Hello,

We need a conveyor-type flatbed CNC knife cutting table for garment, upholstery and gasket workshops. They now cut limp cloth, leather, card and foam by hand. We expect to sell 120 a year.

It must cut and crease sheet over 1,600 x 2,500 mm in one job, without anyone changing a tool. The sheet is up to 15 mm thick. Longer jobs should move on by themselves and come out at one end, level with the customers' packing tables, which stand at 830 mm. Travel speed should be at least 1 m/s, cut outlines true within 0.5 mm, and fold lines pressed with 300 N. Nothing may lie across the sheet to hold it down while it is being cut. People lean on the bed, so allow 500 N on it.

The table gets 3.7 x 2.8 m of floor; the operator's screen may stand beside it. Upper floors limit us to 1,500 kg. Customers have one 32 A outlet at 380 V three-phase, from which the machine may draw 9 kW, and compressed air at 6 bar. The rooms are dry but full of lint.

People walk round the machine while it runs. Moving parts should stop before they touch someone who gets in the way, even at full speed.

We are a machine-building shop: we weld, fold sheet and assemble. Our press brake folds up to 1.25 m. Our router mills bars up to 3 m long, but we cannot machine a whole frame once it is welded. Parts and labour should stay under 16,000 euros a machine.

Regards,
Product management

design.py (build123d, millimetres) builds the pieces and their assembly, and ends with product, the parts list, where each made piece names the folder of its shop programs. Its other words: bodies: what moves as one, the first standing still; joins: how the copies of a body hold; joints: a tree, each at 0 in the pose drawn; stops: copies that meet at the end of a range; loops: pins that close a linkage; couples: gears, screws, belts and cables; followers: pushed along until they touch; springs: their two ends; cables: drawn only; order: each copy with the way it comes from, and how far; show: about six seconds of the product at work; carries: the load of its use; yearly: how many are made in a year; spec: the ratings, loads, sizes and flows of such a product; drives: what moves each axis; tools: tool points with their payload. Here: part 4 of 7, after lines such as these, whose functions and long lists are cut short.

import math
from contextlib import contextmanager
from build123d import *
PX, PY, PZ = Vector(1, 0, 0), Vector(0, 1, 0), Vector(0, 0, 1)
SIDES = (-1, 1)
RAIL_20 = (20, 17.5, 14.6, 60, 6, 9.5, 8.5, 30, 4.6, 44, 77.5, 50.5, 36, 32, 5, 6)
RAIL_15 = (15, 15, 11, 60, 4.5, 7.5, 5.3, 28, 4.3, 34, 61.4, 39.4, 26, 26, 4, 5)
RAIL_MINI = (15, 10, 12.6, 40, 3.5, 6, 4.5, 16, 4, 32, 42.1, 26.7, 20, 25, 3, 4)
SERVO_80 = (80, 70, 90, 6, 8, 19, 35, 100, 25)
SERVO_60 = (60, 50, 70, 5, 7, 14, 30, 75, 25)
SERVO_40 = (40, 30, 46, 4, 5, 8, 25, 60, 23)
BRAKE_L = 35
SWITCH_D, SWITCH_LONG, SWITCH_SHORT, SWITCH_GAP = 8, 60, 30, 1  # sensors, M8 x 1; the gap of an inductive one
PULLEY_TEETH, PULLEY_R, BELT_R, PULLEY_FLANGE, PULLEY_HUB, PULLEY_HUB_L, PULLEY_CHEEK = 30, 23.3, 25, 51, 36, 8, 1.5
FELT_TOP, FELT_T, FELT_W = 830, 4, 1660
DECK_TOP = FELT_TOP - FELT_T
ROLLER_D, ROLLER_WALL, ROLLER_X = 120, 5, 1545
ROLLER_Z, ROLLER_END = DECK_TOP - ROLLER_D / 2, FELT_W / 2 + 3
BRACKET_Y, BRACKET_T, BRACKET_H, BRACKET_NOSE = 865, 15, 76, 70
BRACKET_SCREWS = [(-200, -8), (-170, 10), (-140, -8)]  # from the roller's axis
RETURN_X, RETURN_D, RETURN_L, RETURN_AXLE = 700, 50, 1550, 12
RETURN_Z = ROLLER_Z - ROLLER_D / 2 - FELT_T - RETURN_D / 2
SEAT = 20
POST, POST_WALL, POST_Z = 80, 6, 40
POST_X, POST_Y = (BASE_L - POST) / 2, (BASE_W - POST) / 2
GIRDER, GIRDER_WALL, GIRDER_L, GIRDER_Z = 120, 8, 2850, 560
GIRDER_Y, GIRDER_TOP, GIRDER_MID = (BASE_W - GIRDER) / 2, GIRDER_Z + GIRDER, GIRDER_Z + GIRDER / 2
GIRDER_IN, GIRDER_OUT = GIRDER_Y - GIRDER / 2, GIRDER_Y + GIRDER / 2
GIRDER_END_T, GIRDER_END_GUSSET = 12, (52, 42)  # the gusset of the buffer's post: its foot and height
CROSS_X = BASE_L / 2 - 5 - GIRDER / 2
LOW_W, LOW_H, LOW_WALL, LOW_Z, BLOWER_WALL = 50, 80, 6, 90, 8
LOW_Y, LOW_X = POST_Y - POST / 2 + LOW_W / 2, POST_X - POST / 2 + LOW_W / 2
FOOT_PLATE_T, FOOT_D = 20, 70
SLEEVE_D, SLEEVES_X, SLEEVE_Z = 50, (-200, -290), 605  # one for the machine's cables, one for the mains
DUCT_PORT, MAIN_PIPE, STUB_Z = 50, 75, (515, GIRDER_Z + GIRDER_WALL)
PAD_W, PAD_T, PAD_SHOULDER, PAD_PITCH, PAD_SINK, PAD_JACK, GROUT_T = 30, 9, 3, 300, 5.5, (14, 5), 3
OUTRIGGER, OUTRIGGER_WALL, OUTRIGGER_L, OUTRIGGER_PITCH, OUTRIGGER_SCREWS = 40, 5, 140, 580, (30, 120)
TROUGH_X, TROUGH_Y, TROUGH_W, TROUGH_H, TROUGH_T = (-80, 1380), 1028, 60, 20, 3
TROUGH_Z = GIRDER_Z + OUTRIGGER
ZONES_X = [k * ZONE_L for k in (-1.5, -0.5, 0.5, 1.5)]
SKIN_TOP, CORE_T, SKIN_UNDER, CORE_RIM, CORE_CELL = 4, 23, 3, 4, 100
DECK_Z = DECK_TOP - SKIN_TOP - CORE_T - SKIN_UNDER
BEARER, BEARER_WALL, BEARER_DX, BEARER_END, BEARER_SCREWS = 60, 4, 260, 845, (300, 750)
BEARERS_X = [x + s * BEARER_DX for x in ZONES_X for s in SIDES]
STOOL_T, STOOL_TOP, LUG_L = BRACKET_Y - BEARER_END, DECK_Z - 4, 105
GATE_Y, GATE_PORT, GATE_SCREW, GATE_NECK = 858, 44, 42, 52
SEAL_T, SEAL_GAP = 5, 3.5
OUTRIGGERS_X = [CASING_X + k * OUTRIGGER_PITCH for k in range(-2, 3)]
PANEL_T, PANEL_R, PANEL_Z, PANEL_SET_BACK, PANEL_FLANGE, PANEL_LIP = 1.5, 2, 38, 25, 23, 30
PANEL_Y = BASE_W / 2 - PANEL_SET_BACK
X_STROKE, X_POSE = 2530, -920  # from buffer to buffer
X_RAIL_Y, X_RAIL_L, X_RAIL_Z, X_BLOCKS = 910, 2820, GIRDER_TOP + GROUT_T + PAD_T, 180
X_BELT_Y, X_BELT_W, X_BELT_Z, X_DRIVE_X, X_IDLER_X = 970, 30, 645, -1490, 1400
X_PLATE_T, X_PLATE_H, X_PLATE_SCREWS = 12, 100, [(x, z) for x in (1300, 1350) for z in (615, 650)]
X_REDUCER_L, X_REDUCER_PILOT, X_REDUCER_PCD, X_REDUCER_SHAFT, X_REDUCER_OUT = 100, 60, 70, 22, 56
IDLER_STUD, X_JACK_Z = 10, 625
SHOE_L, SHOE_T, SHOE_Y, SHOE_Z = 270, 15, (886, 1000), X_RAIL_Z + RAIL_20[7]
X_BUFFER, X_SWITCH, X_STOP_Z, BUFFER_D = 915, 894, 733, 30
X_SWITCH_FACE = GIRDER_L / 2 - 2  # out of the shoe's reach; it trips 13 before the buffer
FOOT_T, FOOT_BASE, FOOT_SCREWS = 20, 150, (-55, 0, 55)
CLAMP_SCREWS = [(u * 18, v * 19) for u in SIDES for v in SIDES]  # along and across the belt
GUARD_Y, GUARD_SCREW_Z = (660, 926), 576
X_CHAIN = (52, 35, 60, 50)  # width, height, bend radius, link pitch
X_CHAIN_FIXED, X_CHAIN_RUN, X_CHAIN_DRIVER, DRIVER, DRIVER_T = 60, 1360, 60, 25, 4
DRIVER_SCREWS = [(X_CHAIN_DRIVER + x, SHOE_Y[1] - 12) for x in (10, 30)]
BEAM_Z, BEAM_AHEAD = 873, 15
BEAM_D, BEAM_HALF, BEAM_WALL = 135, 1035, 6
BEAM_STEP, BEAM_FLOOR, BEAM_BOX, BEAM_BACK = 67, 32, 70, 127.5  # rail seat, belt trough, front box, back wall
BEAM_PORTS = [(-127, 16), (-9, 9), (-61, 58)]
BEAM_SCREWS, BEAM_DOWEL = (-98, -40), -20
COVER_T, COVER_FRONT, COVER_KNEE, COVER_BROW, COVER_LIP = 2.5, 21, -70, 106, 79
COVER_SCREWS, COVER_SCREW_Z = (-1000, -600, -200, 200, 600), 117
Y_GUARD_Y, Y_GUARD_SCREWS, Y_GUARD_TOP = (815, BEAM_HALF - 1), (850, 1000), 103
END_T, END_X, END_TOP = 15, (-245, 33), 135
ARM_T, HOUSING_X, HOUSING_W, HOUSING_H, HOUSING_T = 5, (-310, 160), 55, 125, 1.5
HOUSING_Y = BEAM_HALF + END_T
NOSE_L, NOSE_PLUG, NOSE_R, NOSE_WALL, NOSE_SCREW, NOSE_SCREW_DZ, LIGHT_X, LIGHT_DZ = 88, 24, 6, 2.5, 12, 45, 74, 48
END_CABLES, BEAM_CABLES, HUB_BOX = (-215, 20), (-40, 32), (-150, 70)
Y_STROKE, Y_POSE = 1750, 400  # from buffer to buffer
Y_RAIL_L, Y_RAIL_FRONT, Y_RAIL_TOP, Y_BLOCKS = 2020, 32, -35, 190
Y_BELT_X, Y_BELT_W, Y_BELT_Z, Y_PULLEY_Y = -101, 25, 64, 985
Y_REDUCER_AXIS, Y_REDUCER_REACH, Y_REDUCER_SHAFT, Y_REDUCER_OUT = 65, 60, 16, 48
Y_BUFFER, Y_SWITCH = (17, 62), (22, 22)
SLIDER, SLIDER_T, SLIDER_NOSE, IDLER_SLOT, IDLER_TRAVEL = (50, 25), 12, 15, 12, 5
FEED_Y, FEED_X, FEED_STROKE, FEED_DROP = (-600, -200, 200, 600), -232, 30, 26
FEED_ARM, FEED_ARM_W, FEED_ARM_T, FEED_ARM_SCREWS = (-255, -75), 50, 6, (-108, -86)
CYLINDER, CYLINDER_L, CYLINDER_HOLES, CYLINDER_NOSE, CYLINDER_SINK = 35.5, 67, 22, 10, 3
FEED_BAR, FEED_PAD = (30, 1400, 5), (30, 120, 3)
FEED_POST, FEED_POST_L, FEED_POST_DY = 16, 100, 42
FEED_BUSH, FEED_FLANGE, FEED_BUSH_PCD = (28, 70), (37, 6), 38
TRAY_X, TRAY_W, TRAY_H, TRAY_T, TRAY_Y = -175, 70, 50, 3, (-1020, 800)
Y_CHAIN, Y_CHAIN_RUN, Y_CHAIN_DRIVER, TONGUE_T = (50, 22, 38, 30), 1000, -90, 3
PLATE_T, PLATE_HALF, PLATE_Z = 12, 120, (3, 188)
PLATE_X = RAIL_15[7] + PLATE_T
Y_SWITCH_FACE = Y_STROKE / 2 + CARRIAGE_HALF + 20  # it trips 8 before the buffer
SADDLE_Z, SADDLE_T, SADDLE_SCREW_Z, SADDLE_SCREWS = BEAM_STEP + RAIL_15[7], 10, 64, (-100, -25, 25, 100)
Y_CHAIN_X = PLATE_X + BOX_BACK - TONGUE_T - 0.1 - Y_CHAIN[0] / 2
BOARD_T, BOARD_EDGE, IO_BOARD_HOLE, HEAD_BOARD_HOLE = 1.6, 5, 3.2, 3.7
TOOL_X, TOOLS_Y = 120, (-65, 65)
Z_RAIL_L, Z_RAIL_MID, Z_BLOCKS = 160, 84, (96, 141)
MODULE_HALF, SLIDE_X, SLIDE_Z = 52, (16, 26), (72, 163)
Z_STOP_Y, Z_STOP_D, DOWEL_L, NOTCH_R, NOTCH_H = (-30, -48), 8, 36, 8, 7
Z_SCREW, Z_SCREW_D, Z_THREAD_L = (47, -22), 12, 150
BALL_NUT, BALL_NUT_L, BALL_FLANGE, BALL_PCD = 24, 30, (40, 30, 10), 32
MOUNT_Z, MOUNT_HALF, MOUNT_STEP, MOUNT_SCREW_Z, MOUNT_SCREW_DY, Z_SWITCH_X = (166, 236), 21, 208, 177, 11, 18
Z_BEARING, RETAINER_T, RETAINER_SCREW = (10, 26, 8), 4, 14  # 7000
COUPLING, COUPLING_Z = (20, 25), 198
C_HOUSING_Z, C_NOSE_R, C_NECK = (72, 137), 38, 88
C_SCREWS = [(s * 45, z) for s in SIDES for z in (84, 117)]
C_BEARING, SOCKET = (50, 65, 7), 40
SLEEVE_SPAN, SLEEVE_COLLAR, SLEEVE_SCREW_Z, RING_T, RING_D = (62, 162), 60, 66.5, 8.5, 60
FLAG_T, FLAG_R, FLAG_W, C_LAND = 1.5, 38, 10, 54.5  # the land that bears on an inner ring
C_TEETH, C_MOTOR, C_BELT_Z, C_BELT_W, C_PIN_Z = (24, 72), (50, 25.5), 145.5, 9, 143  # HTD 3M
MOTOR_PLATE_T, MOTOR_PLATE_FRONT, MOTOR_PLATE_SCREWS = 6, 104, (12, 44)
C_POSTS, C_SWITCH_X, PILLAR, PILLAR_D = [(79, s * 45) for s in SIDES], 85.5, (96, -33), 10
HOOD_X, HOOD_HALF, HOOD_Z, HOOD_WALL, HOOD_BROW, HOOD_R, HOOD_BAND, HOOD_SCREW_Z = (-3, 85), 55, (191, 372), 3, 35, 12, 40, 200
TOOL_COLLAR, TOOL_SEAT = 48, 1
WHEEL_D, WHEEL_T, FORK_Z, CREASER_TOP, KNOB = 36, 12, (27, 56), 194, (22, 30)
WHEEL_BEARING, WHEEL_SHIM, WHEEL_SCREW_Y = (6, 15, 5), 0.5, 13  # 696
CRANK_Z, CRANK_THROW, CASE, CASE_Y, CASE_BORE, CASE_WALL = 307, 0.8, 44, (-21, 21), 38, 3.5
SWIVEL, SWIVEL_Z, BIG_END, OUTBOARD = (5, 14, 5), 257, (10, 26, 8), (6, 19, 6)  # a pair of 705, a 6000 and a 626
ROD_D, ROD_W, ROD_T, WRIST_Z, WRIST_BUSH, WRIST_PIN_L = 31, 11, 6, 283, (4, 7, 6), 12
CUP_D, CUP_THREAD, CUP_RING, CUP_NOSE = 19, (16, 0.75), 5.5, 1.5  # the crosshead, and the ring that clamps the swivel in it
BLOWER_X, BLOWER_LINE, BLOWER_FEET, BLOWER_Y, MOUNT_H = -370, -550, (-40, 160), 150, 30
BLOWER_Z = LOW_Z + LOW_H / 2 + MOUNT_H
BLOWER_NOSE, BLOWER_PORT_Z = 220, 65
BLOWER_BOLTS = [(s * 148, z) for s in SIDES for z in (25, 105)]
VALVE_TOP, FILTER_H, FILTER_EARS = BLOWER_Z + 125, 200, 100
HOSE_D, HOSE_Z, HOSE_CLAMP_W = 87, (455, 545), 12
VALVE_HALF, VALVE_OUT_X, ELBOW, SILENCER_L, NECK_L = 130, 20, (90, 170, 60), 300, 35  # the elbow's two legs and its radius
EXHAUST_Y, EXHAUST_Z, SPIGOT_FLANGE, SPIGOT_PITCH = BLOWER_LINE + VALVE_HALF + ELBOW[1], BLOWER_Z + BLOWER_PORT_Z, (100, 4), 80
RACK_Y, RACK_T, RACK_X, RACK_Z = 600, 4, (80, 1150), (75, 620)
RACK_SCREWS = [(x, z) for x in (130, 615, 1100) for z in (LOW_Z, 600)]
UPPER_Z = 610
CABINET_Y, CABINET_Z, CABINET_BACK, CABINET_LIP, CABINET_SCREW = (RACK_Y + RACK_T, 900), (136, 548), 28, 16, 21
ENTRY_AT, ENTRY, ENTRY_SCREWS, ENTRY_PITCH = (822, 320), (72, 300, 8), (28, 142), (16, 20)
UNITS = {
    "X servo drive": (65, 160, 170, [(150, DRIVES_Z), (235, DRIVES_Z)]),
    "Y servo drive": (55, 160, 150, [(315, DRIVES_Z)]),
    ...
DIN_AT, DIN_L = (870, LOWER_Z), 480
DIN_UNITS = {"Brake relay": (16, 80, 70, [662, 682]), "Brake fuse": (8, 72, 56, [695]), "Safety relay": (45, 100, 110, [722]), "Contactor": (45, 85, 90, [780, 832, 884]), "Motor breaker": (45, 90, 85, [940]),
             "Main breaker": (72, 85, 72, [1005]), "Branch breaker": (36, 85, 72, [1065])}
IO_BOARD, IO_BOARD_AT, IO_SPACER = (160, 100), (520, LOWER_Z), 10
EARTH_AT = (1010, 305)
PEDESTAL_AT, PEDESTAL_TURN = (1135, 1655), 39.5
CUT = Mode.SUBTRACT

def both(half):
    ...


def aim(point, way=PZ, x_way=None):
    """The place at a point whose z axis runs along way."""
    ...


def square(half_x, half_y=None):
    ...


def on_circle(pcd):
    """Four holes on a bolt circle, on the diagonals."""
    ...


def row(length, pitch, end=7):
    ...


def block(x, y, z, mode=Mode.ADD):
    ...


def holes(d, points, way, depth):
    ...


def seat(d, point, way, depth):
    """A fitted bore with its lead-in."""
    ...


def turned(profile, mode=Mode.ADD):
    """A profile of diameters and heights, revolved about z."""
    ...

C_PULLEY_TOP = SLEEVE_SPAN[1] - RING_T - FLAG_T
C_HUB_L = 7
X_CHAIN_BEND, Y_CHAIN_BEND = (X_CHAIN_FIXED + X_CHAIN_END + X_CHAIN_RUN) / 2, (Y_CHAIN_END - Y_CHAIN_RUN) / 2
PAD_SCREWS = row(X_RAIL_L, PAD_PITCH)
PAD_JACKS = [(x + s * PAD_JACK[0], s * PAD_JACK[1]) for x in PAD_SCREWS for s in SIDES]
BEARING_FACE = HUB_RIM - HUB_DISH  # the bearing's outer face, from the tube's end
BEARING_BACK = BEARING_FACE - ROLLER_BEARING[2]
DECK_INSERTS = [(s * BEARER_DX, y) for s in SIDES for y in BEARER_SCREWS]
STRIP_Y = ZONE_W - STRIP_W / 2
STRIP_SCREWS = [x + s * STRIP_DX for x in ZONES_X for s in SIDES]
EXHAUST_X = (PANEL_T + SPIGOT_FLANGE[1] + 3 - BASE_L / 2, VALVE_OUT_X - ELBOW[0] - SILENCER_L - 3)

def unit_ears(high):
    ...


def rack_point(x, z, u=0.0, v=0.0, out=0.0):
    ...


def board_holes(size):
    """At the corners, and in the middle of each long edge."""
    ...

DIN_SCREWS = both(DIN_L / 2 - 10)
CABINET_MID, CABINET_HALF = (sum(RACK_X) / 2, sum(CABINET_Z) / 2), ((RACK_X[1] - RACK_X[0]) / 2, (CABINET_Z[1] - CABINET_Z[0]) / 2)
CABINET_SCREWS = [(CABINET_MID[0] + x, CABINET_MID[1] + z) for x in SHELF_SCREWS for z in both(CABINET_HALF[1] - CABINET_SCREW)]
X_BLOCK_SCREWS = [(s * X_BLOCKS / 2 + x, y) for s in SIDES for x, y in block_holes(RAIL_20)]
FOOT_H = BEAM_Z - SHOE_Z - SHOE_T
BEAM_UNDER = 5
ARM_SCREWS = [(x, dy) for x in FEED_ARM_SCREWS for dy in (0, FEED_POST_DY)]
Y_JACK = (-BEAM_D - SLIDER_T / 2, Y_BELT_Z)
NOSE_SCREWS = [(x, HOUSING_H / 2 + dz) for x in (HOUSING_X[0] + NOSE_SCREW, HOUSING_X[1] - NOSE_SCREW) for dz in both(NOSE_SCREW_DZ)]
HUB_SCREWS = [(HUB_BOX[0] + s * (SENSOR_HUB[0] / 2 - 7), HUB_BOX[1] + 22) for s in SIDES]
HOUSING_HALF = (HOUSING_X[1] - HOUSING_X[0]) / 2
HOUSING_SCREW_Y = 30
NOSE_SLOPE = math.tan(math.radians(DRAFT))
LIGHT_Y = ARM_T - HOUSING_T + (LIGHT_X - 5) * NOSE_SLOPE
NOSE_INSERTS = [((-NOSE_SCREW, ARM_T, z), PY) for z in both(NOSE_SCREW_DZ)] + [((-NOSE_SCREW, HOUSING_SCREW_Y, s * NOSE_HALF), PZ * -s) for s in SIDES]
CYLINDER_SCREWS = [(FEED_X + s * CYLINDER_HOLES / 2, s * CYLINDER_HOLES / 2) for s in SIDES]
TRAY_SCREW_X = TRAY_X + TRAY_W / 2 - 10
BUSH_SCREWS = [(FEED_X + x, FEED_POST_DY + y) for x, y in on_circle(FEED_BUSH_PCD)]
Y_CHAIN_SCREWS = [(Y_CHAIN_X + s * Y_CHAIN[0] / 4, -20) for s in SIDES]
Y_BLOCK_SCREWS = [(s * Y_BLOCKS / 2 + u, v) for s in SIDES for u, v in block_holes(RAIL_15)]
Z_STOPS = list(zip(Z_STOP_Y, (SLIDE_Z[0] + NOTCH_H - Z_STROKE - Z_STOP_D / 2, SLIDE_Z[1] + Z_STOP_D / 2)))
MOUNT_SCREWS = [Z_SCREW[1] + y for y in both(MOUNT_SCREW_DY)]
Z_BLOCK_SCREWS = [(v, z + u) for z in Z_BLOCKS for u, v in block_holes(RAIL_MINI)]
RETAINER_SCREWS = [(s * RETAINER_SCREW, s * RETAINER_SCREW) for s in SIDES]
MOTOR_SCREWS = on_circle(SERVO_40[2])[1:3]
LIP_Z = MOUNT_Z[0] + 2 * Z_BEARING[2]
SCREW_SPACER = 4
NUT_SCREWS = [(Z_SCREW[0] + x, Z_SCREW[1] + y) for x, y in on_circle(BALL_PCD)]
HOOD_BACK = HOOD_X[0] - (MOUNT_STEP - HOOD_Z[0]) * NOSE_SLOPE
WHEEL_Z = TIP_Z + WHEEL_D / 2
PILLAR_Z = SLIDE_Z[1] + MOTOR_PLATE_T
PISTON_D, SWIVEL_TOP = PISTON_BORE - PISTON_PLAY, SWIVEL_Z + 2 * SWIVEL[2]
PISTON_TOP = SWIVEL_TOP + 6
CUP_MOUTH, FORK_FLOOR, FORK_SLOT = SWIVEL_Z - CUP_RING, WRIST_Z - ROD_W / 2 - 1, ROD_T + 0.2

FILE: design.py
def make_crosshead():
    """A cup for the swivel, a preloaded pair of 705 bearings in which the piston turns, and a fork for the wrist pin."""
    bore, top, roof = SWIVEL[1], WRIST_Z + 5, PISTON_TOP + 1
    with BuildPart() as cup:
        turned([(CUP_THREAD[0], CUP_MOUTH), (CUP_D, CUP_MOUTH), (CUP_D, SWIVEL_TOP + 1), (bore, SWIVEL_TOP + 6), (bore, top - 1), (bore - 2, top), (0, top), (0, roof), (11, roof), (11, SWIVEL_TOP),
                (bore, SWIVEL_TOP), (bore, SWIVEL_Z), (CUP_THREAD[0], SWIVEL_Z - 0.8)])
        block(both(CUP_D), both(FORK_SLOT / 2), (FORK_FLOOR, top), CUT)
        holes(WRIST_BUSH[0] - 0.02, [(0, -bore / 2, WRIST_Z)], PY, bore)
    return cup.part


RING_RELIEF = (-CUP_RING - 0.5, -CUP_RING + 0.7)


def make_swivel_ring():
    """Screws into the crosshead against the swivel's outer rings, so that the rod can pull the piston."""
    (low, high), d = RING_RELIEF, CUP_THREAD[0]
    with BuildPart() as part:
        turned([(11, low - 3), (d + 2, low - 3), (d + 2, low), (d - 1.2, low), (d - 1.2, high), (d, high), (d, -CUP_NOSE), (SWIVEL[1] - 0.4, -CUP_NOSE), (SWIVEL[1] - 0.4, 0), (11, 0)])
        holes(1.5, [(-d, 0, low - 1.5)], PX, 2 * d)  # for a pin spanner
    return part.part


# ================================================================ where each copy stands, what it moves with, and when it goes in
PLACES, BODIES, JOINS, STEPS, SCREWS = {}, {"frame": []}, [], [[]], {}
HERE = Location()
SIDE_NAMES = {-1: "near", 1: "far"}
SCREW_STANDARDS = {"Cap screw": "ISO4762", "Button screw": "ISO7380", "Countersunk screw": "ISO10642", "Set screw": "ISO4026", "Tapping screw": "TAPPING"}
CAP, BUTTON, SUNK, SET, TAPPING = SCREW_STANDARDS
# Machine screws go in with threadlocker, which also seals those that enter a girder; it is listed as no join


def xyz(vector):
    return [round(c, 4) + 0.0 for c in Vector(vector)]


def spin(angle):
    return Rot(0, 0, angle)


def join(how, first, second):
    """Joins every copy of the first list to every copy of the second."""
    JOINS.extend([a, b, how] for a in first for b in second)


def join_pairs(how, first, second):
    JOINS.extend([a, b, how] for a, b in zip(first, second))


class Site:
    """A frame of reference on one body. What is put there takes the next step in the order of assembly."""

    def __init__(self, frame=HERE, body="frame"):
        self.frame, self.body = frame, body

    def at(self, place=HERE, body=None):
        return Site(self.frame * place, body or self.body)

    def point(self, *where):
        return xyz((self.frame * Pos(*where)).position)

    def way(self, way):
        return xyz((self.frame * Pos(way)).position - self.frame.position)

    def stand(self, name, places=HERE, body=None):
        labels = []
        for place in places if isinstance(places, list) else [places]:
            PLACES.setdefault(name, []).append(self.frame * place)
            labels.append(f"{name}-{len(PLACES[name])}")
        BODIES.setdefault(body or self.body, []).extend(labels)
        return labels

    def step(self, labels, *moves, **more):
        """moves lead from the place outward."""
        if len(moves) == 1:
            more.update({"from": self.way(moves[0].normalized()), "travel": round(moves[0].length, 2)})
        elif moves:
            more["path"] = [self.way(move) for move in moves]
        STEPS[-1].append({"put": list(labels), **more})
        return labels

    def put(self, name, places, *moves, **more):
        return self.step(self.stand(name, places), *moves, **more)

    def screws(self, kind, m, length, points, way, reach=2, then=(), **more):
        """The heads look along way; then: further moves outward."""
        size = f"{m}x{length}" if kind == TAPPING else f"M{m}x{length}"
        SCREWS[f"{kind} {size}"] = (kind, m, length, f"{SCREW_STANDARDS[kind]} {size}")
        return self.put(f"{kind} {size}", [aim(p, way) for p in points], way * (length + reach), *then, **more)

    @contextmanager
    def bench(self, name, *moves):
        """What is put within is built aside, and goes in as one."""
        STEPS.append([])
        yield
        steps = STEPS.pop()
        STEPS[0].append({"group": name, "steps": steps})
        self.step(["@" + name], *moves)

    def bearing(self, name, place, inner_body, outer_body, *moves):
        inner, outer = self.stand(name + " inner", place, inner_body), self.stand(name + " outer", place, outer_body)
        self.step(inner + outer, *moves)
        return inner, outer

    def earth(self, point, way, wall):
        """An earth stud that stands on a wall along way, with its nut behind."""
        self.put("Earth stud", aim(point, way), way * 20)
        self.put("Earth nut", aim(Vector(point) - way * wall, -way), way * -10)

    def through(self, head, back, point, way, wall, x_way=None):
        """A panel part whose head looks along way, and what screws on it behind the wall."""
        behind = Vector(point) - way * wall
        self.put(head, aim(point, way, x_way), way * 20)
        self.put(back, aim(behind, -way if back.endswith("nut") else way, x_way), way * -20)

    def servo(self, axis, size, rotor_body, move, brake=False):
        """A servo motor with its flange on z = 0."""
        stator, rotor = self.stand(f"{axis} motor stator"), self.stand(f"{axis} motor rotor", body=rotor_body)
        held = self.stand(f"{axis} brake", Pos(0, 0, -size[7])) if brake else []
        self.step(stator + rotor + held + self.stand(f"{axis} encoder", Pos(0, 0, -size[7] - brake * BRAKE_L)), move)
        return stator + rotor

    def guide(self, axis, size, length, blocks, body, m, screw, move):
        """A rail along x with its blocks; they are pushed aside for the screws that they cover."""
        riders = self.stand(f"{axis} block", [Pos(x, 0, 0) for x in blocks], body)
        self.step(self.stand(f"{axis} rail") + riders, move)
        seat, spots = size[1] - size[6], row(length, size[3])
        covered = [x for x in spots if any(abs(x - b) < size[10] / 2 + m for b in blocks)]
        self.screws(CAP, m, screw, [(x, 0, seat) for x in spots if x not in covered], PZ)
        self.screws(CAP, m, screw, [(x, 0, seat) for x in covered], PZ, aside={b: self.way(PX * -2 * size[3]) for b in riders})
        return riders


WORLD = Site()
HALVES = {s: WORLD.at(spin(90 - 90 * s)) for s in SIDES}  # +y looks out on that side
GANTRY = WORLD.at(Pos(X_POSE + BEAM_AHEAD, 0, BEAM_Z), "gantry")
CARRIAGE = GANTRY.at(Pos(PLATE_X, Y_POSE, 0), "carriage")
MODULES = {n: CARRIAGE.at(Pos(0, y, 0)) for n, y in enumerate(TOOLS_Y, 1)}
PEDESTAL = WORLD.at(Pos(*PEDESTAL_AT, 0) * spin(PEDESTAL_TURN))
CONTROLS, SERVICES = (WORLD.at(Pos(x, PANEL_Y, 0)) for x in (POST_X / 2, -POST_X / 2))
VACUUM = WORLD.at(Pos(0, BLOWER_LINE, 0))
ACROSS = spin(90)


# ---------------------------------------------------------------- the frame
def weld_frame():
    posts, rails = {}, {}
    corners = {(1, 1): 0, (-1, 1): 90, (-1, -1): 180, (1, -1): 270}
    for u in (0, -1, 1):
        for v in SIDES:
            name = "Middle post" if u == 0 else "Front post" if (u, v) == (1, -1) else "Corner post"
            posts[u, v] = WORLD.stand(name, Pos(u * POST_X, v * POST_Y, POST_Z) * spin(corners.get((u, v), 90 - 90 * v)))

    def raise_post(u, v):
        foot = WORLD.at(Pos(u * POST_X, v * POST_Y, 0))
        with foot.bench(f"leg {3 * (v > 0) + u + 2}", PZ * 700):
            foot.step(posts[u, v])
            join("weld", foot.put("Foot plate", Pos(0, 0, POST_Z - FOOT_PLATE_T), PZ * -20), posts[u, v])
            # Feet and nuts go in after coating, with the frame on trestles; the order has them here
            foot.put("Foot nut", Pos(0, 0, POST_Z - FOOT_PLATE_T - 10), PZ * -12)
            foot.put("Levelling foot", HERE, PZ * -65)

    def tie_posts(u):
        rails[u] = WORLD.put("Cross rail", Pos(u * LOW_X, 0, LOW_Z) * ACROSS, PZ * 600)
        join("weld", rails[u], posts[u, -1] + posts[u, 1])

    raise_post(0, -1)
    tie_posts(0)
    raise_post(0, 1)
    side_rails = {u: [] for u in SIDES}
    for u in SIDES:
        for v in SIDES:
            side_rails[u] += HALVES[v].put("Side rail", Pos(u * v * POST_X / 2, LOW_Y, LOW_Z), PZ * 600)
            join("weld", side_rails[u][-1:], posts[0, v] + posts[u, v])
            raise_post(u, v)
    tie_posts(1)
    join("weld", WORLD.put("Blower bearer", [Pos(BLOWER_X + x, 0, LOW_Z) * ACROSS for x in BLOWER_FEET], PZ * 600), side_rails[-1])
    join("weld", WORLD.put("Lower rack bearer", Pos(LOW_X / 2, RACK_Y - LOW_W / 2, LOW_Z), PZ * 600), rails[0] + rails[1])
    girders = {}
    for s, half in HALVES.items():
        girders[s] = half.put("Girder", Pos(0, GIRDER_Y, GIRDER_MID), PZ * 200)
        join("weld", girders[s], [posts[u, s][0] for u in (-1, 0, 1)])
    duct = WORLD.put("Cross duct", Pos(0, 0, GIRDER_MID) * ACROSS, PZ * 200)
    stub = VACUUM.put("Duct stub", Pos(0, 0, STUB_Z[0]), PZ * -20)
    join("weld", stub, duct)
    tubes = WORLD.put("Cross tube", [Pos(x, 0, GIRDER_MID) * ACROSS for x in both(CROSS_X)], PZ * 200)
    join("weld", duct + tubes, girders[-1] + girders[1])
    join("weld", WORLD.put("Upper rack bearer", Pos(CROSS_X / 2, RACK_Y - LOW_W / 2, UPPER_Z), PZ * 200), duct + tubes[1:])
    stools = {}
    for s, half in HALVES.items():
        stool_y = BEARER_END + STOOL_T / 2
        added = half.put("Cable sleeve", [aim((x, GIRDER_IN, SLEEVE_Z), PY) for x in SLEEVES_X], PY * 130)
        added += half.put("Return seat", [Pos(x, GIRDER_IN - SEAT / 2, RETURN_Z - 4) for x in both(RETURN_X)], PZ * 50)
        for end, name in ((1, "Girder front end"), (-1, "Girder rear end")):
            added += half.put(name, Pos(s * end * (GIRDER_L + GIRDER_END_T) / 2, GIRDER_Y, GIRDER_MID), PX * (s * end * 50))
        lugs = WORLD.put("Roller lug", [Pos(u * ROLLER_X, s * stool_y, ROLLER_Z) * spin(90 - 90 * u) for u in SIDES], PZ * 150)
        stools[s] = lugs[:1] + WORLD.put("Stool", [Pos(x, s * stool_y, GIRDER_TOP) for x in BEARERS_X[1:-1]], PZ * 150) + lugs[1:]
        arms = half.put("Outrigger", [Pos(s * x, GIRDER_OUT, GIRDER_Z + OUTRIGGER / 2) for x in OUTRIGGERS_X], PY * 50)
        join("weld", added + stools[s] + arms, girders[s])
        join_pairs("weld", added[-2:], lugs[::-1])
        join_pairs("weld", half.put("Casing rib", [Pos(s * x + OUTRIGGER / 2, 0, 0) for x in OUTRIGGERS_X], PX * 50), arms)
    join("weld", WORLD.put("Chain trough", Pos(0, TROUGH_Y, TROUGH_Z), PZ * 50), arms[2:])
    return stub, stools, girders


def weld_bearers(stools):
    bearers = WORLD.put("Deck bearer", [Pos(x, 0, DECK_Z - BEARER / 2) * ACROSS for x in BEARERS_X], PZ * 100)
    for s in SIDES:
        join_pairs("weld", bearers, stools[s])


def set_rail_pads(girders):
    """After all welding and coating, both pads are jacked and pushed until they are straight, level and parallel within 0.05; then the gap is grouted."""
    for s, half in HALVES.items():
        site = half.at(Pos(0, X_RAIL_Y, X_RAIL_Z))
        with site.bench(f"{SIDE_NAMES[s]} rail pad", PZ * 150):
            pad = site.put("Rail pad", HERE)
            site.screws(SET, 5, 10, [(x, y, 10 - PAD_T - GROUT_T) for x, y in PAD_JACKS], PZ)
        site.screws(CAP, 5, 14, [(x, 0, -PAD_SINK) for x in PAD_SCREWS], PZ)
        join("glue", site.put("Pad grout", Pos(0, 0, -PAD_T - GROUT_T), in_place="poured"), pad + girders[s])


# ---------------------------------------------------------------- vacuum and electrics
def fit_blower(stub):
    """The blower rolls in under the frame's rear end, and is lifted on to its mounts; it leaves the same way. The filter stands behind the near panel."""
    v, feet = VACUUM, [(BLOWER_X + x, y) for x in BLOWER_FEET for y in both(BLOWER_Y)]
    v.put("Blower mount", [Pos(x, y, BLOWER_Z - MOUNT_H) for x, y in feet], PZ * 20)
    v.put("Blower", Pos(BLOWER_X, 0, BLOWER_Z), PZ * 2, PX * -330, PZ * (10 - BLOWER_Z), PX * -1200)
    v.screws(CAP, 8, 16, [(x, y, BLOWER_Z + 8) for x, y in feet], PZ)
    with v.bench("valve stack", PZ * -32, PX * 400, PY * -900):
        v.put("Reversing valve", Pos(0, 0, BLOWER_Z))
        v.put("Exhaust elbow", aim((VALVE_OUT_X, VALVE_HALF, EXHAUST_Z), PY, -PX), PY * 25)
        strainer = v.put("Air filter", Pos(0, 0, VALVE_TOP), PZ * 50)
        v.screws(CAP, 8, 20, [(0, y, VALVE_TOP + 8) for y in both(FILTER_EARS)], PZ)
        v.put("Relief valve", Pos(-100, 60, VALVE_TOP), PZ * 20)
        hose = v.put("Main hose", Pos(0, 0, HOSE_Z[0]), PZ * 40)
        for z in (HOSE_Z[0] + 8, HOSE_Z[1] - 8 - HOSE_CLAMP_W):
            join("clamp", v.put("Hose clamp", Pos(0, 0, z), PZ * 90), hose)
        join("press", hose, strainer + stub)  # each hose is stretched over its necks, where the clamps squeeze it
    v.screws(CAP, 8, 20, [(BLOWER_X + BLOWER_NOSE + 10, y, BLOWER_Z + z) for y, z in BLOWER_BOLTS], PX)
    line = WORLD.at(Pos(0, EXHAUST_Y, EXHAUST_Z))
    silencer = line.put("Silencer", aim((VALVE_OUT_X - ELBOW[0], 0, 0), -PX), PX * -30)
    with line.bench("exhaust", PX * -950):
        hose = line.put("Exhaust hose", aim((EXHAUST_X[0], 0, 0), PX))
        for x, way in zip(EXHAUST_X, (PX, -PX)):
            join("clamp", line.put("Hose clamp", aim(PX * x + way * 8, way, PZ), way * -25), hose)
    join("press", hose, silencer)
    return hose


def on_rack(x, z, out=0.0):
    return aim(rack_point(x, z, out=out), PY, -PX)


def fit_electrics():
    WORLD.put("Electrical plate", Pos(0, RACK_Y, 0), PY * 30)
    WORLD.screws(BUTTON, 6, 10, [rack_point(x, z) for x, z in RACK_SCREWS], PY)
    for name, (_, high, _, spots) in UNITS.items():
        WORLD.put(name, [on_rack(x, z) for x, z in spots], PY * 30)
        WORLD.screws(BUTTON, 4, 6, [rack_point(x, z, u, v, 2) for x, z in spots for u, v in unit_ears(high)], PY)
    WORLD.earth(rack_point(*EARTH_AT), PY, RACK_T)
    top_hat = WORLD.put("DIN rail", on_rack(*DIN_AT), PY * 30)
    WORLD.screws(BUTTON, 4, 6, [rack_point(*DIN_AT, u, 0, 1) for u in DIN_SCREWS], PY)
    for name, (wide, _, _, spots) in DIN_UNITS.items():
        for x in spots:
            join("clamp", WORLD.put(name, on_rack(x, DIN_AT[1]), PX * (DIN_AT[0] + DIN_L / 2 + wide - x)), top_hat)
    corners = board_holes(IO_BOARD)
    WORLD.put("Board spacer", [aim(rack_point(*IO_BOARD_AT, u, v), PY) for u, v in corners], PY * 10)
    WORLD.put("Output board", on_rack(*IO_BOARD_AT, IO_SPACER), PY * 30)
    WORLD.screws(BUTTON, 3, 6, [rack_point(*IO_BOARD_AT, u, v, IO_SPACER + BOARD_T) for u, v in corners], PY)


def fit_cabinet():
    """A welded sleeve on the plate, which the control panel closes."""
    c, (x, z) = WORLD.at(Pos(CABINET_MID[0], 0, CABINET_MID[1])), CABINET_HALF
    over = Rot(0, 180, 0)
    with c.bench("cabinet", PY * 500):
        shelves = c.put("Cabinet shelf", Pos(0, 0, -z))
        ends = c.put("Entry wall", Pos(-x, 0, 0), PX * -50) + c.put("Cabinet end", Pos(x, 0, 0) * over, PX * 50)
        join("weld", shelves + c.put("Cabinet shelf", Pos(0, 0, z) * over, PZ * 50), ends)
        entry = WORLD.at(Pos(RACK_X[0], *ENTRY_AT))
        entry.put("Entry plate", HERE, PX * -20)
        entry.screws(BUTTON, 4, 8, [(PANEL_T, u, v) for u, v in square(*ENTRY_SCREWS)], PX)
    WORLD.screws(BUTTON, 4, 6, [rack_point(x, z, out=PANEL_T) for x, z in CABINET_SCREWS], PY)
    join("glue", c.put("Door seal", Pos(0, CABINET_Y[1], 0), PY * 50), shelves + ends)


def fit_deck():
    for s, half in HALVES.items():
        half.put("Zone gate", [Pos(x, GATE_Y, GIRDER_TOP) for x in ZONES_X], PZ * 150)
        half.screws(CAP, 6, 16, [(x + u, GATE_Y, GIRDER_TOP + 8) for x in ZONES_X for u in both(GATE_SCREW)], PZ)
        half.put("Gate seal", [Pos(x, GATE_Y, DECK_Z - SEAL_GAP) for x in ZONES_X], PZ * 20)
    for x in both(RETURN_X):
        place = aim((x, 0, RETURN_Z), PY, PZ)
        WORLD.step(WORLD.stand("Return axle", place) + WORLD.stand("Return roller", place, f"return roller {1 + (x > 0)}"), PZ * 200)
        WORLD.screws(BUTTON, 5, 20, [(x, y, RETURN_Z + 4) for y in both(GIRDER_IN - SEAT / 2)], PZ)
    # Shims on the bearers level the panels within 0.2 to a dial gauge on the head, before the felt goes on; they are left out
    for s, half in HALVES.items():
        for n, x in enumerate(ZONES_X, 1):
            zone = half.at(Pos(x, 0, DECK_Z))
            with zone.bench(f"{SIDE_NAMES[s]} deck panel {n}", PZ * 50):
                skins = zone.put("Deck under skin", HERE)
                core = zone.put("Deck core", Pos(0, 0, SKIN_UNDER), PZ * 30)
                join("glue", core, skins + zone.put("Deck top skin", Pos(0, 0, SKIN_UNDER + CORE_T), PZ * 30))
        half.screws(CAP, 6, 20, [(x + u, y, DECK_Z - BEARER_WALL) for x in ZONES_X for u, y in DECK_INSERTS], -PZ, reach=BEARER)


def fit_conveyor():
    for end, name in ((1, "front"), (-1, "rear")):
        site, body = WORLD.at(Pos(end * ROLLER_X, 0, ROLLER_Z) * spin(90 - 90 * end)), f"{name} roller"
        with site.bench(body, PX * 300):
            tube = site.at(body=body).put("Roller tube", aim((0, 0, 0), PY))
            for s in SIDES:
                mouth = site.at(aim((0, s * ROLLER_END, 0), PY * s, PX))
                hub = mouth.at(body=body).put("Roller hub", HERE, PZ * 30)
                _, outer = mouth.bearing("Roller bearing", Pos(0, 0, BEARING_BACK), "frame", body, PZ * 30)
                join("weld", hub, tube)
                join("press", outer, hub)
            site.put("Roller axle", aim((0, 0, 0), PY, PX), PY * 1800)
            for s in SIDES:
                site.put("Axle collar", aim((0, s * (ROLLER_END + BEARING_FACE), 0), PY * s), PY * (s * 50))
                site.put("Roller bracket", Pos(0, s * (BRACKET_Y + BRACKET_T / 2), 0), PY * (s * 30))
                site.screws(CAP, 8, 80, [(BRACKET_NOSE, s * (BRACKET_Y + BRACKET_T / 2), 0)], PX)
        for s in SIDES:
            site.screws(CAP, 10, 35, [(x, s * (BRACKET_Y + BRACKET_T), z) for x, z in BRACKET_SCREWS], PY * s)


def fit_felt():
    """Comes after the head, as its lower run hides the deck's screws."""
    WORLD.put("Felt", aim((0, 0, ROLLER_Z), PY, PX), in_place="wound")  # drawn round the rollers as a length, and spliced there
    for half in HALVES.values():
        half.put("Felt strip", Pos(0, STRIP_Y, DECK_TOP), PZ * 20, PX * 3200)
        half.screws(SUNK, 4, 8, [(x, STRIP_Y, FELT_TOP) for x in STRIP_SCREWS], PZ)


# ---------------------------------------------------------------- X axis
MOTORS = {}


def pulley_offset(belt):
    """From the end of a pulley's hub to the middle of its belt."""
    return PULLEY_HUB_L + PULLEY_CHEEK + 1 + belt / 2


def fit_x_axis(s):
    side, half, out = SIDE_NAMES[s], HALVES[s], PY * s
    WORLD.at(Pos(0, s * X_RAIL_Y, X_RAIL_Z)).guide("X", RAIL_20, X_RAIL_L, [X_POSE + x for x in both(X_BLOCKS / 2)], "gantry", 5, 16, PZ * 150)
    for end in SIDES:
        WORLD.put("X buffer", aim((end * GIRDER_L / 2, s * X_BUFFER, X_STOP_Z), PX * -end), PX * (-end * (GIRDER_END_T + 2)))
        WORLD.put("Limit switch", aim((end * X_SWITCH_FACE, s * X_SWITCH, X_STOP_Z), PX * end), PX * (end * 40))
        WORLD.put("Switch nut", aim((end * (GIRDER_L / 2 + GIRDER_END_T), s * X_SWITCH, X_STOP_Z), PX * end), PX * (end * 30))
    face = s * (GIRDER_OUT + X_PLATE_T)
    WORLD.put("X drive plate", Pos(X_DRIVE_X, s * (GIRDER_OUT + X_PLATE_T / 2), X_BELT_Z), out * 30)
    WORLD.screws(CAP, 8, 20, [(-x, face, z) for x, z in X_PLATE_SCREWS], out)
    drive = WORLD.at(aim((X_DRIVE_X, s * GIRDER_OUT, X_BELT_Z), out, PZ * s))
    drive.step(drive.stand("X reducer case") + drive.stand("X reducer output", body=f"{side} x pulley") + drive.stand("X reducer input", body=f"{side} x rotor"), PZ * -60, PY * -150)
    WORLD.put("X pulley guard", Pos(X_DRIVE_X, face + s * PANEL_T / 2, X_BELT_Z), out * 40)
    drive.screws(CAP, 6, 20, [(x, y, X_PLATE_T + PANEL_T) for x, y in on_circle(X_REDUCER_PCD)], PZ)
    pulley = drive.at(Pos(0, 0, X_BELT_Y - GIRDER_OUT - pulley_offset(X_BELT_W)), f"{side} x pulley")
    pulley.put("X pulley", HERE, PZ * 50)
    pulley.screws(SET, 5, 6, [(0, X_REDUCER_SHAFT / 2 + 6, PULLEY_HUB_L / 2)], PY)
    motor = drive.at(Pos(0, 0, -X_REDUCER_L))
    MOTORS[f"{side} x"] = motor.servo("X", SERVO_80, f"{side} x rotor", PZ * -40)
    join("clamp", [f"X reducer input-{1 + (s > 0)}"], MOTORS[f"{side} x"][1:])
    motor.screws(CAP, 6, 20, [(x, y, -SERVO_80[4]) for x, y in on_circle(SERVO_80[2])], -PZ, reach=200)
    WORLD.put("X motor guard", Pos(-GIRDER_L / 2 - GIRDER_END_T, s * sum(GUARD_Y) / 2, GUARD_SCREW_Z), PX * -130)
    WORLD.screws(BUTTON, 5, 10, [(-GIRDER_L / 2 - GIRDER_END_T - PANEL_T, s * (GIRDER_Y + y), GUARD_SCREW_Z) for y in both(30)], -PX)
    WORLD.put("X idler plate", Pos(X_IDLER_X, s * (GIRDER_OUT + X_PLATE_T / 2), X_BELT_Z), out * 30)
    WORLD.put("Idler washer", [aim((x, face, z), out) for x, z in X_PLATE_SCREWS], out * 10)
    WORLD.screws(CAP, 8, 25, [(x, face + s * 1.6, z) for x, z in X_PLATE_SCREWS], out)
    WORLD.screws(CAP, 6, 30, [(GIRDER_L / 2 + GIRDER_END_T, s * (GIRDER_OUT + X_PLATE_T / 2), X_JACK_Z)], PX)
    place = aim((X_IDLER_X, s * X_BELT_Y, X_BELT_Z), out)
    WORLD.step(WORLD.stand("X idler stud", place) + WORLD.stand("X idler", place, f"{side} x idler"), out * 30)
    # The X and Y belts are lengths whose ends meet in the clamp; they are drawn as loops
    WORLD.put("X belt", aim(((X_DRIVE_X + X_IDLER_X) / 2, s * X_BELT_Y, X_BELT_Z), PY, PX), in_place="wound")

    shoe = WORLD.at(Pos(X_POSE, s * X_RAIL_Y, SHOE_Z), "gantry")
    turned_out = shoe.at(spin(90 - 90 * s))
    with shoe.bench(f"{side} gantry leg", PZ * 150):
        turned_out.put("Gantry shoe", HERE)
        shoe.put("Gantry foot", Pos(0, 0, SHOE_T), PZ * 20)
        shoe.screws(CAP, 8, 25, [(x, 0, 8.5) for x in FOOT_SCREWS], -PZ)
        join("press", shoe.put("Beam dowel", Pos(BEAM_AHEAD + BEAM_DOWEL, 0, SHOE_T + FOOT_H - 11), PZ * 20), [f"Gantry foot-{1 + (s > 0)}"])
    shoe.screws(CAP, 5, 12, [(x, y, SHOE_T - 8) for x, y in X_BLOCK_SCREWS], PZ)
    belt = turned_out.at(Pos(0, X_BELT_Y - X_RAIL_Y, X_BELT_Z - SHOE_Z))
    belt.put("X belt block", Pos(0, 0, BELT_R), PY * 80)
    belt.put("Belt clamp", Pos(0, 0, PULLEY_R), PY * 80)
    belt.screws(CAP, 5, 75, [(u, v, SHOE_Z + SHOE_T - X_BELT_Z) for u, v in CLAMP_SCREWS], PZ)


def fit_x_chain():
    high, radius = X_CHAIN[1:3]
    WORLD.put("X chain", Pos(X_CHAIN_BEND, TROUGH_Y, TROUGH_Z + TROUGH_T + high / 2 + radius), PX * 2400)
    anchors = [(X_CHAIN_FIXED + 20, TROUGH_Y + y) for y in both(X_CHAIN[0] / 4)]
    WORLD.screws(BUTTON, 4, 12, [(x, y, TROUGH_Z + TROUGH_T + 3) for x, y in anchors], PZ)
    WORLD.put("Chain nut", [aim((x, y, TROUGH_Z), -PZ) for x, y in anchors], PZ * -8)
    top = WORLD.at(Pos(X_POSE, 0, SHOE_Z + SHOE_T), "gantry")
    top.put("Chain driver", HERE, PZ * 40)
    top.screws(CAP, 5, 12, [(x, y, DRIVER_T) for x, y in DRIVER_SCREWS], PZ)


# ---------------------------------------------------------------- gantry
def fit_beam():
    g = GANTRY
    g.put("Gantry beam", HERE, PZ * 150)
    for x in BEAM_SCREWS:
        g.screws(CAP, 8, 25, [(x, y, BEAM_UNDER) for y in both(X_RAIL_Y)], PZ)
    blocks = [Y_POSE + y for y in both(Y_BLOCKS / 2)]
    g.at(aim((0, 0, Y_RAIL_FRONT), PX, PY)).guide("Y", RAIL_15, Y_RAIL_L, blocks, "carriage", 4, 16, PZ * 40)
    drive = g.at(aim((-BEAM_D, Y_PULLEY_Y, Y_BELT_Z), PX, -PY))
    pulley = drive.at(Pos(0, 0, Y_BELT_X + BEAM_D - pulley_offset(Y_BELT_W)), "y pulley")
    pulley.put("Y pulley", HERE, PY * -100)
    drive.step(drive.stand("Y reducer case") + drive.stand("Y reducer output", body="y pulley") + drive.stand("Y reducer input", body="y rotor"), PZ * -60)
    drive.screws(CAP, 5, 14, [(x, y, -8) for x, y in on_circle(SERVO_60[2])], -PZ)
    pulley.screws(SET, 5, 10, [(0, Y_REDUCER_SHAFT / 2 + 10, PULLEY_HUB_L / 2)], PY)
    motor = g.at(aim((-BEAM_D - Y_REDUCER_AXIS, Y_PULLEY_Y - Y_REDUCER_REACH, Y_BELT_Z), PY, PX))
    MOTORS["y"] = motor.servo("Y", SERVO_60, "y rotor", PZ * -35)
    join("clamp", ["Y reducer input-1"], MOTORS["y"][1:])
    motor.screws(CAP, 5, 16, [(x, y, -SERVO_60[4]) for x, y in on_circle(SERVO_60[2])], -PZ)
    place = aim((Y_BELT_X, -Y_PULLEY_Y, Y_BELT_Z), PX)
    g.step(g.stand("Y idler stud", place) + g.stand("Y idler", place, "y idler"), PZ * 100)
    g.put("Idler slider", Pos(Y_JACK[0], -Y_PULLEY_Y, Y_BELT_Z), PX * -30)
    g.screws(BUTTON, 10, 35, [(-BEAM_D - SLIDER_T, -Y_PULLEY_Y, Y_BELT_Z)], -PX)
    g.put("Lock nut M5", aim((Y_JACK[0], SLIDER_NOSE - SLIDER[0] - Y_PULLEY_Y, Y_JACK[1]), -PY, PZ), PX * -20)
    g.put("Y belt", aim((Y_BELT_X, 0, Y_BELT_Z), PX, PY), in_place="wound")

    saddle = g.at(Pos(0, Y_POSE, 0), "carriage")
    belt = saddle.at(Pos(Y_BELT_X, 0, Y_BELT_Z) * ACROSS)
    belt.put("Belt clamp", Pos(0, 0, PULLEY_R), PZ * -9, PY * -46, PX * 300)
    belt.put("Y belt block", Pos(0, 0, BELT_R), PZ * 60)
    g.at(aim((Y_RAIL_TOP, 0, BEAM_STEP), PZ, PY)).guide("Y", RAIL_15, Y_RAIL_L, blocks, "carriage", 4, 16, PZ * 80)
    saddle.put("Saddle", HERE, PZ * 80)
    saddle.screws(CAP, 4, 14, [(Y_RAIL_TOP + v, u, SADDLE_Z + SADDLE_T) for u, v in Y_BLOCK_SCREWS], PZ)
    belt.screws(CAP, 5, 25, [(u, v, SADDLE_Z + SADDLE_T - Y_BELT_Z) for u, v in CLAMP_SCREWS], PZ)
    g.put("Beam cover", HERE, PZ * 100)
    g.screws(BUTTON, 4, 8, [(-BEAM_D - COVER_T, y, COVER_SCREW_Z) for y in COVER_SCREWS], -PX)


def fit_feed_clamp():
    g, bar = GANTRY, GANTRY.at(Pos(FEED_X, 0, -CYLINDER_NOSE - FEED_BAR[2]), "feed bar")
    with g.bench("feed clamp", PZ * -3, PX * -200):
        strip_bar = bar.put("Feed bar", HERE)
        bar.put("Feed post", [Pos(0, y + FEED_POST_DY, FEED_BAR[2]) for y in FEED_Y], PZ * 20)
        bar.screws(SUNK, 6, 16, [(0, y + FEED_POST_DY, 0) for y in FEED_Y], -PZ)
        for y in FEED_Y:
            with g.bench(f"feed cylinder {FEED_Y.index(y) + 1}", PZ * 110):
                g.put("Feed arm", Pos(0, y, 0))
                g.step(g.stand("Feed cylinder", Pos(FEED_X, y, 0)) + g.stand("Feed piston", Pos(FEED_X, y, 0), "feed bar"), PZ * 20)
                g.screws(CAP, 4, 70, [(u, y + v, CYLINDER_L - CYLINDER_SINK) for u, v in CYLINDER_SCREWS], PZ)
                g.put("Feed bush", Pos(FEED_X, y + FEED_POST_DY, 0), PZ * 80)
                g.screws(CAP, 4, 12, [(u, y + v, FEED_FLANGE[1]) for u, v in BUSH_SCREWS], PZ)
        bar.screws(SUNK, 6, 16, [(0, y, 0) for y in FEED_Y], -PZ)
        join("glue", bar.put("Feed pad", [Pos(0, y, -FEED_PAD[2]) for y in FEED_Y], PZ * -10), strip_bar)
        g.put("Chain tray", Pos(TRAY_X, 0, 0), PZ * 80)
        g.screws(SUNK, 4, 8, [(TRAY_SCREW_X, y, TRAY_T) for y in FEED_Y], PZ)
    g.screws(BUTTON, 5, 12, [(x, y + dy, -FEED_ARM_T) for x, dy in ARM_SCREWS for y in FEED_Y], -PZ)
    g.put("Y chain", Pos(Y_CHAIN_X, Y_CHAIN_BEND, TRAY_T + Y_CHAIN[1] / 2 + Y_CHAIN[2]) * spin(-90), PZ * 150)
    g.screws(BUTTON, 4, 12, [(x, y, TRAY_T + 3) for x, y in Y_CHAIN_SCREWS], PZ)
    g.put("Chain nut", [aim((x, y, 0), -PZ) for x, y in Y_CHAIN_SCREWS], PZ * -8)
    g.put("Y motor guard", Pos(0, Y_PULLEY_Y, 0), PZ * 120)
    g.screws(BUTTON, 4, 10, [(-BEAM_D - COVER_T - PANEL_T, y, COVER_SCREW_Z) for y in Y_GUARD_SCREWS], -PX)

def fit_gantry_end(s):
    g, out, middle = GANTRY, PY * s, sum(HOUSING_X) / 2
    with g.bench(f"{SIDE_NAMES[s]} end plate", out * 60):
        g.put("End plate", Pos(0, s * (BEAM_HALF + END_T / 2), 0))
        g.put("Y buffer", aim((Y_BUFFER[0], s * BEAM_HALF, Y_BUFFER[1]), -out), out * -15)
        g.put("Limit switch", aim((Y_SWITCH[0], s * Y_SWITCH_FACE, Y_SWITCH[1]), out), out * 35)
        g.put("Switch nut", aim((Y_SWITCH[0], s * BEAM_HALF, Y_SWITCH[1]), -out), out * -45)
    g.put("Arm plate", Pos(0, s * (HOUSING_Y + ARM_T / 2), 0), out * 30)
    g.put("Arm grommet", [aim((x, s * HOUSING_Y, z), out) for x, z in (END_CABLES, BEAM_CABLES)], out * 12)
    face = s * (HOUSING_Y + ARM_T)
    g.screws(CAP, 6, 35, [(x, face, z) for x, z in BEAM_PORTS], out)
    if s < 0:
        g.screws(CAP, 5, 50, [(Y_JACK[0], face, Y_JACK[1])], out)
    g.put("Sensor hub", aim((HUB_BOX[0], face, HUB_SCREWS[0][1]), out, PX), out * 30)
    g.screws(CAP, 4, 14, [(x, face + s * 10, z) for x, z in HUB_SCREWS], out)
    for end, turn in ((1, Rot(90 - 90 * s, 0, 0)), (-1, Rot(0, 180, 0) if s > 0 else spin(180))):
        cap = g.at(Pos(HOUSING_X[end > 0], s * HOUSING_Y, HOUSING_H / 2) * turn)
        with cap.bench(f"{SIDE_NAMES[s]} housing cap {1 + (end > 0)}", PY * 60):
            nose = cap.put("Housing cap", HERE)
            for point, way in NOSE_INSERTS:
                join("press", cap.put("Cap insert", aim(Vector(point) + way * (NOSE_WALL + (NOSE_PLUG - NOSE_SCREW + 2) * NOSE_SLOPE), way), way * 3, PX * -40), nose)
            for z in both(LIGHT_DZ):
                cap.put("Light beam", aim((LIGHT_X, LIGHT_Y, z), PY), PY * -35)
                cap.put("Switch nut", aim((LIGHT_X, ARM_T + NOSE_WALL + (NOSE_PLUG + LIGHT_X + 5) * NOSE_SLOPE, z), PY, PX), PY * 27, PZ * (-z / 3), PX * -120)
    g.screws(BUTTON, 4, 12, [(x, s * HOUSING_Y, z) for x, z in NOSE_SCREWS], -out)
    g.put("End housing", Pos(middle, s * HOUSING_Y, HOUSING_H / 2) * spin(90 - 90 * s), out * 60)
    g.screws(BUTTON, 4, 8, [(middle + x, s * (HOUSING_Y + HOUSING_SCREW_Y), 0) for x in both(HOUSING_HALF - NOSE_SCREW)], -PZ)


# ---------------------------------------------------------------- head
def fit_carriage():
    c = CARRIAGE
    with c.bench("carriage plate", PX * 60):
        plate = c.put("Carriage plate", HERE)
        for n, module in MODULES.items():
            module.at(aim((0, 0, Z_RAIL_MID), PX, PZ)).guide("Z", RAIL_MINI, Z_RAIL_L, [z - Z_RAIL_MID for z in Z_BLOCKS], f"slide {n}", 3, 12, PZ * 30)
        join("press", c.put("Z stop", [aim((-PLATE_T, y + dy, z), PX) for y in TOOLS_Y for dy, z in Z_STOPS], PX * 15), plate)
    c.screws(CAP, 4, 12, [(-4.5, u, Y_RAIL_FRONT + v) for u, v in Y_BLOCK_SCREWS], PX)
    c.screws(CAP, 5, 20, [(-5.5, y, SADDLE_SCREW_Z) for y in SADDLE_SCREWS], PX)


def fit_module(n):
    m, screw_body, spindle = MODULES[n], f"z screw {n}", f"spindle {n}"
    slide = m.at(body=f"slide {n}")
    axis, lead = slide.at(Pos(TOOL_X, 0, 0)), m.at(Pos(*Z_SCREW, 0))
    slide.put("Z slide", HERE, PX * 40)
    slide.screws(CAP, 3, 8, [(SLIDE_X[1] - 5, y, z) for y, z in Z_BLOCK_SCREWS], PX)
    with slide.bench(f"turning unit {n}", PX * 60):
        housing = slide.put("C housing", HERE)
        turning = axis.at(body=spindle)
        _, lower = axis.bearing("C bearing", Pos(0, 0, C_HOUSING_Z[0]), spindle, slide.body, PZ * -15)
        sleeve = turning.put("Tool sleeve", HERE, PZ * -100)
        turning.put("Bearing spacer", Pos(0, 0, C_HOUSING_Z[0] + C_BEARING[2]), PZ * 90)
        _, upper = axis.bearing("C bearing", Pos(0, 0, C_HOUSING_Z[1] - C_BEARING[2]), spindle, slide.body, PZ * 40)
        join("press", lower + upper, housing)
        join("press", turning.put("Drive pin", aim((SOCKET / 2 + 0.5, 0, C_PIN_Z), PX), PX * 10), sleeve)
        turning.put("C pulley", HERE, PZ * 30)
        turning.put("Zero flag", Pos(0, 0, C_PULLEY_TOP), PZ * 15)
        turning.put("Lock ring", Pos(0, 0, C_PULLEY_TOP + FLAG_T), PZ * 15)
        slide.step(lead.stand("Ball screw", body=screw_body) + slide.stand("Ball nut", Pos(*Z_SCREW, C_HOUSING_Z[1])), PZ * 130)
        slide.screws(CAP, 4, 16, [(x, y, C_HOUSING_Z[1] + BALL_FLANGE[2]) for x, y in NUT_SCREWS], PZ)
    slide.screws(CAP, 5, 70, [(C_NECK, y, z) for y, z in C_SCREWS], PX)
    slide.put("Plate post", [Pos(x, y, C_HOUSING_Z[1]) for x, y in C_POSTS], PZ * 40)
    with slide.bench(f"turning motor {n}", PZ * 60):
        slide.put("C motor plate", Pos(0, 0, SLIDE_Z[1]))
        motor = slide.at(aim((*C_MOTOR, PILLAR_Z), -PZ, -PY))
        MOTORS[f"c{n}"] = motor.servo("C", SERVO_40, f"c rotor {n}", PZ * -30)
        slide.screws(CAP, 4, 10, [(C_MOTOR[0] + x, C_MOTOR[1] + y, PILLAR_Z + SERVO_40[4]) for x, y in MOTOR_SCREWS], PZ)
        pulley = slide.at(Pos(*C_MOTOR, 0) * spin(-90), f"c rotor {n}")
        pulley.put("C motor pulley", HERE, PZ * -20)
        pulley.screws(SET, 3, 5, [(SERVO_40[5] / 2 + 4.5, 0, C_PULLEY_TOP + C_HUB_L / 2)], PX)
        slide.put("Zero switch", Pos(C_SWITCH_X, 0, C_PULLEY_TOP + FLAG_T + SWITCH_GAP), PZ * 20)
        slide.put("Switch nut", Pos(C_SWITCH_X, 0, PILLAR_Z), PZ * 20)
        slide.put("Tool pin" if n == 1 else "Pillar", Pos(*PILLAR, PILLAR_Z), PZ * 10)
        slide.screws(CAP, 5, 16, [(*PILLAR, SLIDE_Z[1])], -PZ)
    slide.put("C belt", Pos(*C_MOTOR, C_BELT_Z) * spin(math.degrees(math.atan2(-C_MOTOR[1], TOOL_X - C_MOTOR[0]))), in_place="wound")
    slide.screws(CAP, 4, 40, [(x, y, PILLAR_Z) for x, y in C_POSTS], PZ)
    slide.screws(CAP, 4, 12, [(sum(SLIDE_X) / 2, y, PILLAR_Z) for y in MOTOR_PLATE_SCREWS], PZ)
    with lead.bench(f"screw mount {n}", PZ * 60):
        lead.put("Z mount", HERE)
        for k in (1, 0):
            lead.bearing("Z bearing", Pos(0, 0, MOUNT_Z[0] + k * Z_BEARING[2]), screw_body, "carriage", PZ * -20)
        lead.put("Bearing retainer", Pos(0, 0, MOUNT_Z[0] - RETAINER_T), PZ * -10)
        lead.screws(CAP, 3, 10, [(x, y, MOUNT_Z[0] - RETAINER_T) for x, y in RETAINER_SCREWS], -PZ)
        m.put("Z switch", Pos(Z_SWITCH_X, Z_SCREW[1], SLIDE_Z[1] + SWITCH_GAP), PZ * -65)
        m.put("Switch nut", Pos(Z_SWITCH_X, Z_SCREW[1], MOUNT_STEP) * ACROSS, PZ * 40)
    m.screws(CAP, 5, 20, [(-PLATE_T, y, MOUNT_SCREW_Z) for y in MOUNT_SCREWS], -PX)
    shaft = lead.at(body=screw_body)
    shaft.put("Screw spacer", Pos(0, 0, LIP_Z), PZ * 60)
    shaft.put("Ball screw lock nut", Pos(0, 0, LIP_Z + SCREW_SPACER), PZ * 60)
    coupling = shaft.put("Coupling", Pos(0, 0, COUPLING_Z), PZ * 45)
    MOTORS[f"z{n}"] = lead.at(aim((0, 0, MOUNT_Z[1]), -PZ, -PX)).servo("Z", SERVO_40, screw_body, PZ * -30, brake=True)
    join("clamp", coupling, [f"Ball screw-{n}", MOTORS[f"z{n}"][1]])
    lead.screws(CAP, 4, 12, [(x, y, MOUNT_Z[1] + SERVO_40[4]) for x, y in MOTOR_SCREWS], PZ)
    m.put("Tool cover", HERE, PZ * 190)
    m.screws(BUTTON, 4, 8, [(HOOD_BACK + 0.12, y, HOOD_SCREW_Z) for y in MOUNT_SCREWS], -PX)
    return axis.at(body=spindle)


def lock_tool(spindle):
    spindle.screws(SET, 5, 10, [(SOCKET / 2 - TOOL_SEAT + 10, 0, SLEEVE_SCREW_Z)], PX)


def fit_creaser(spindle):
    with spindle.bench("creasing tool", PZ * 160):
        spindle.put("Crease holder", HERE)
        axle = spindle.at(aim((0, 0, WHEEL_Z), PY))
        with spindle.bench("wheel and bearings", PZ * -40):
            wheel = axle.at(body="crease wheel").put("Crease wheel", HERE)
            for s in SIDES:
                _, outer = axle.bearing("Wheel bearing", aim((0, 0, s * WHEEL_T / 2), PZ * -s), spindle.body, "crease wheel", PZ * (s * 10))
                join("press", outer, wheel)
        spindle.put("Wheel shim", [aim((0, s * WHEEL_T / 2, WHEEL_Z), PY * s) for s in SIDES], PZ * -30)
        axle.put("Wheel pin", Pos(0, 0, -DOWEL_L / 2), PZ * 40)
        spindle.screws(SET, 3, 5, [(0, WHEEL_SCREW_Y, WHEEL_Z - WHEEL_BEARING[0] / 2 - 5)], -PZ)
        spindle.put("Tool knob", Pos(0, 0, CREASER_TOP), PZ * 15)
    lock_tool(spindle)


BIG_END_AT = (-CRANK_THROW, 0, CRANK_Z)
WRIST_AT, SWIVELS_AT = (0, 0, WRIST_Z), [(0, 0, SWIVEL_Z + k * SWIVEL[2]) for k in (0.5, 1.5)]
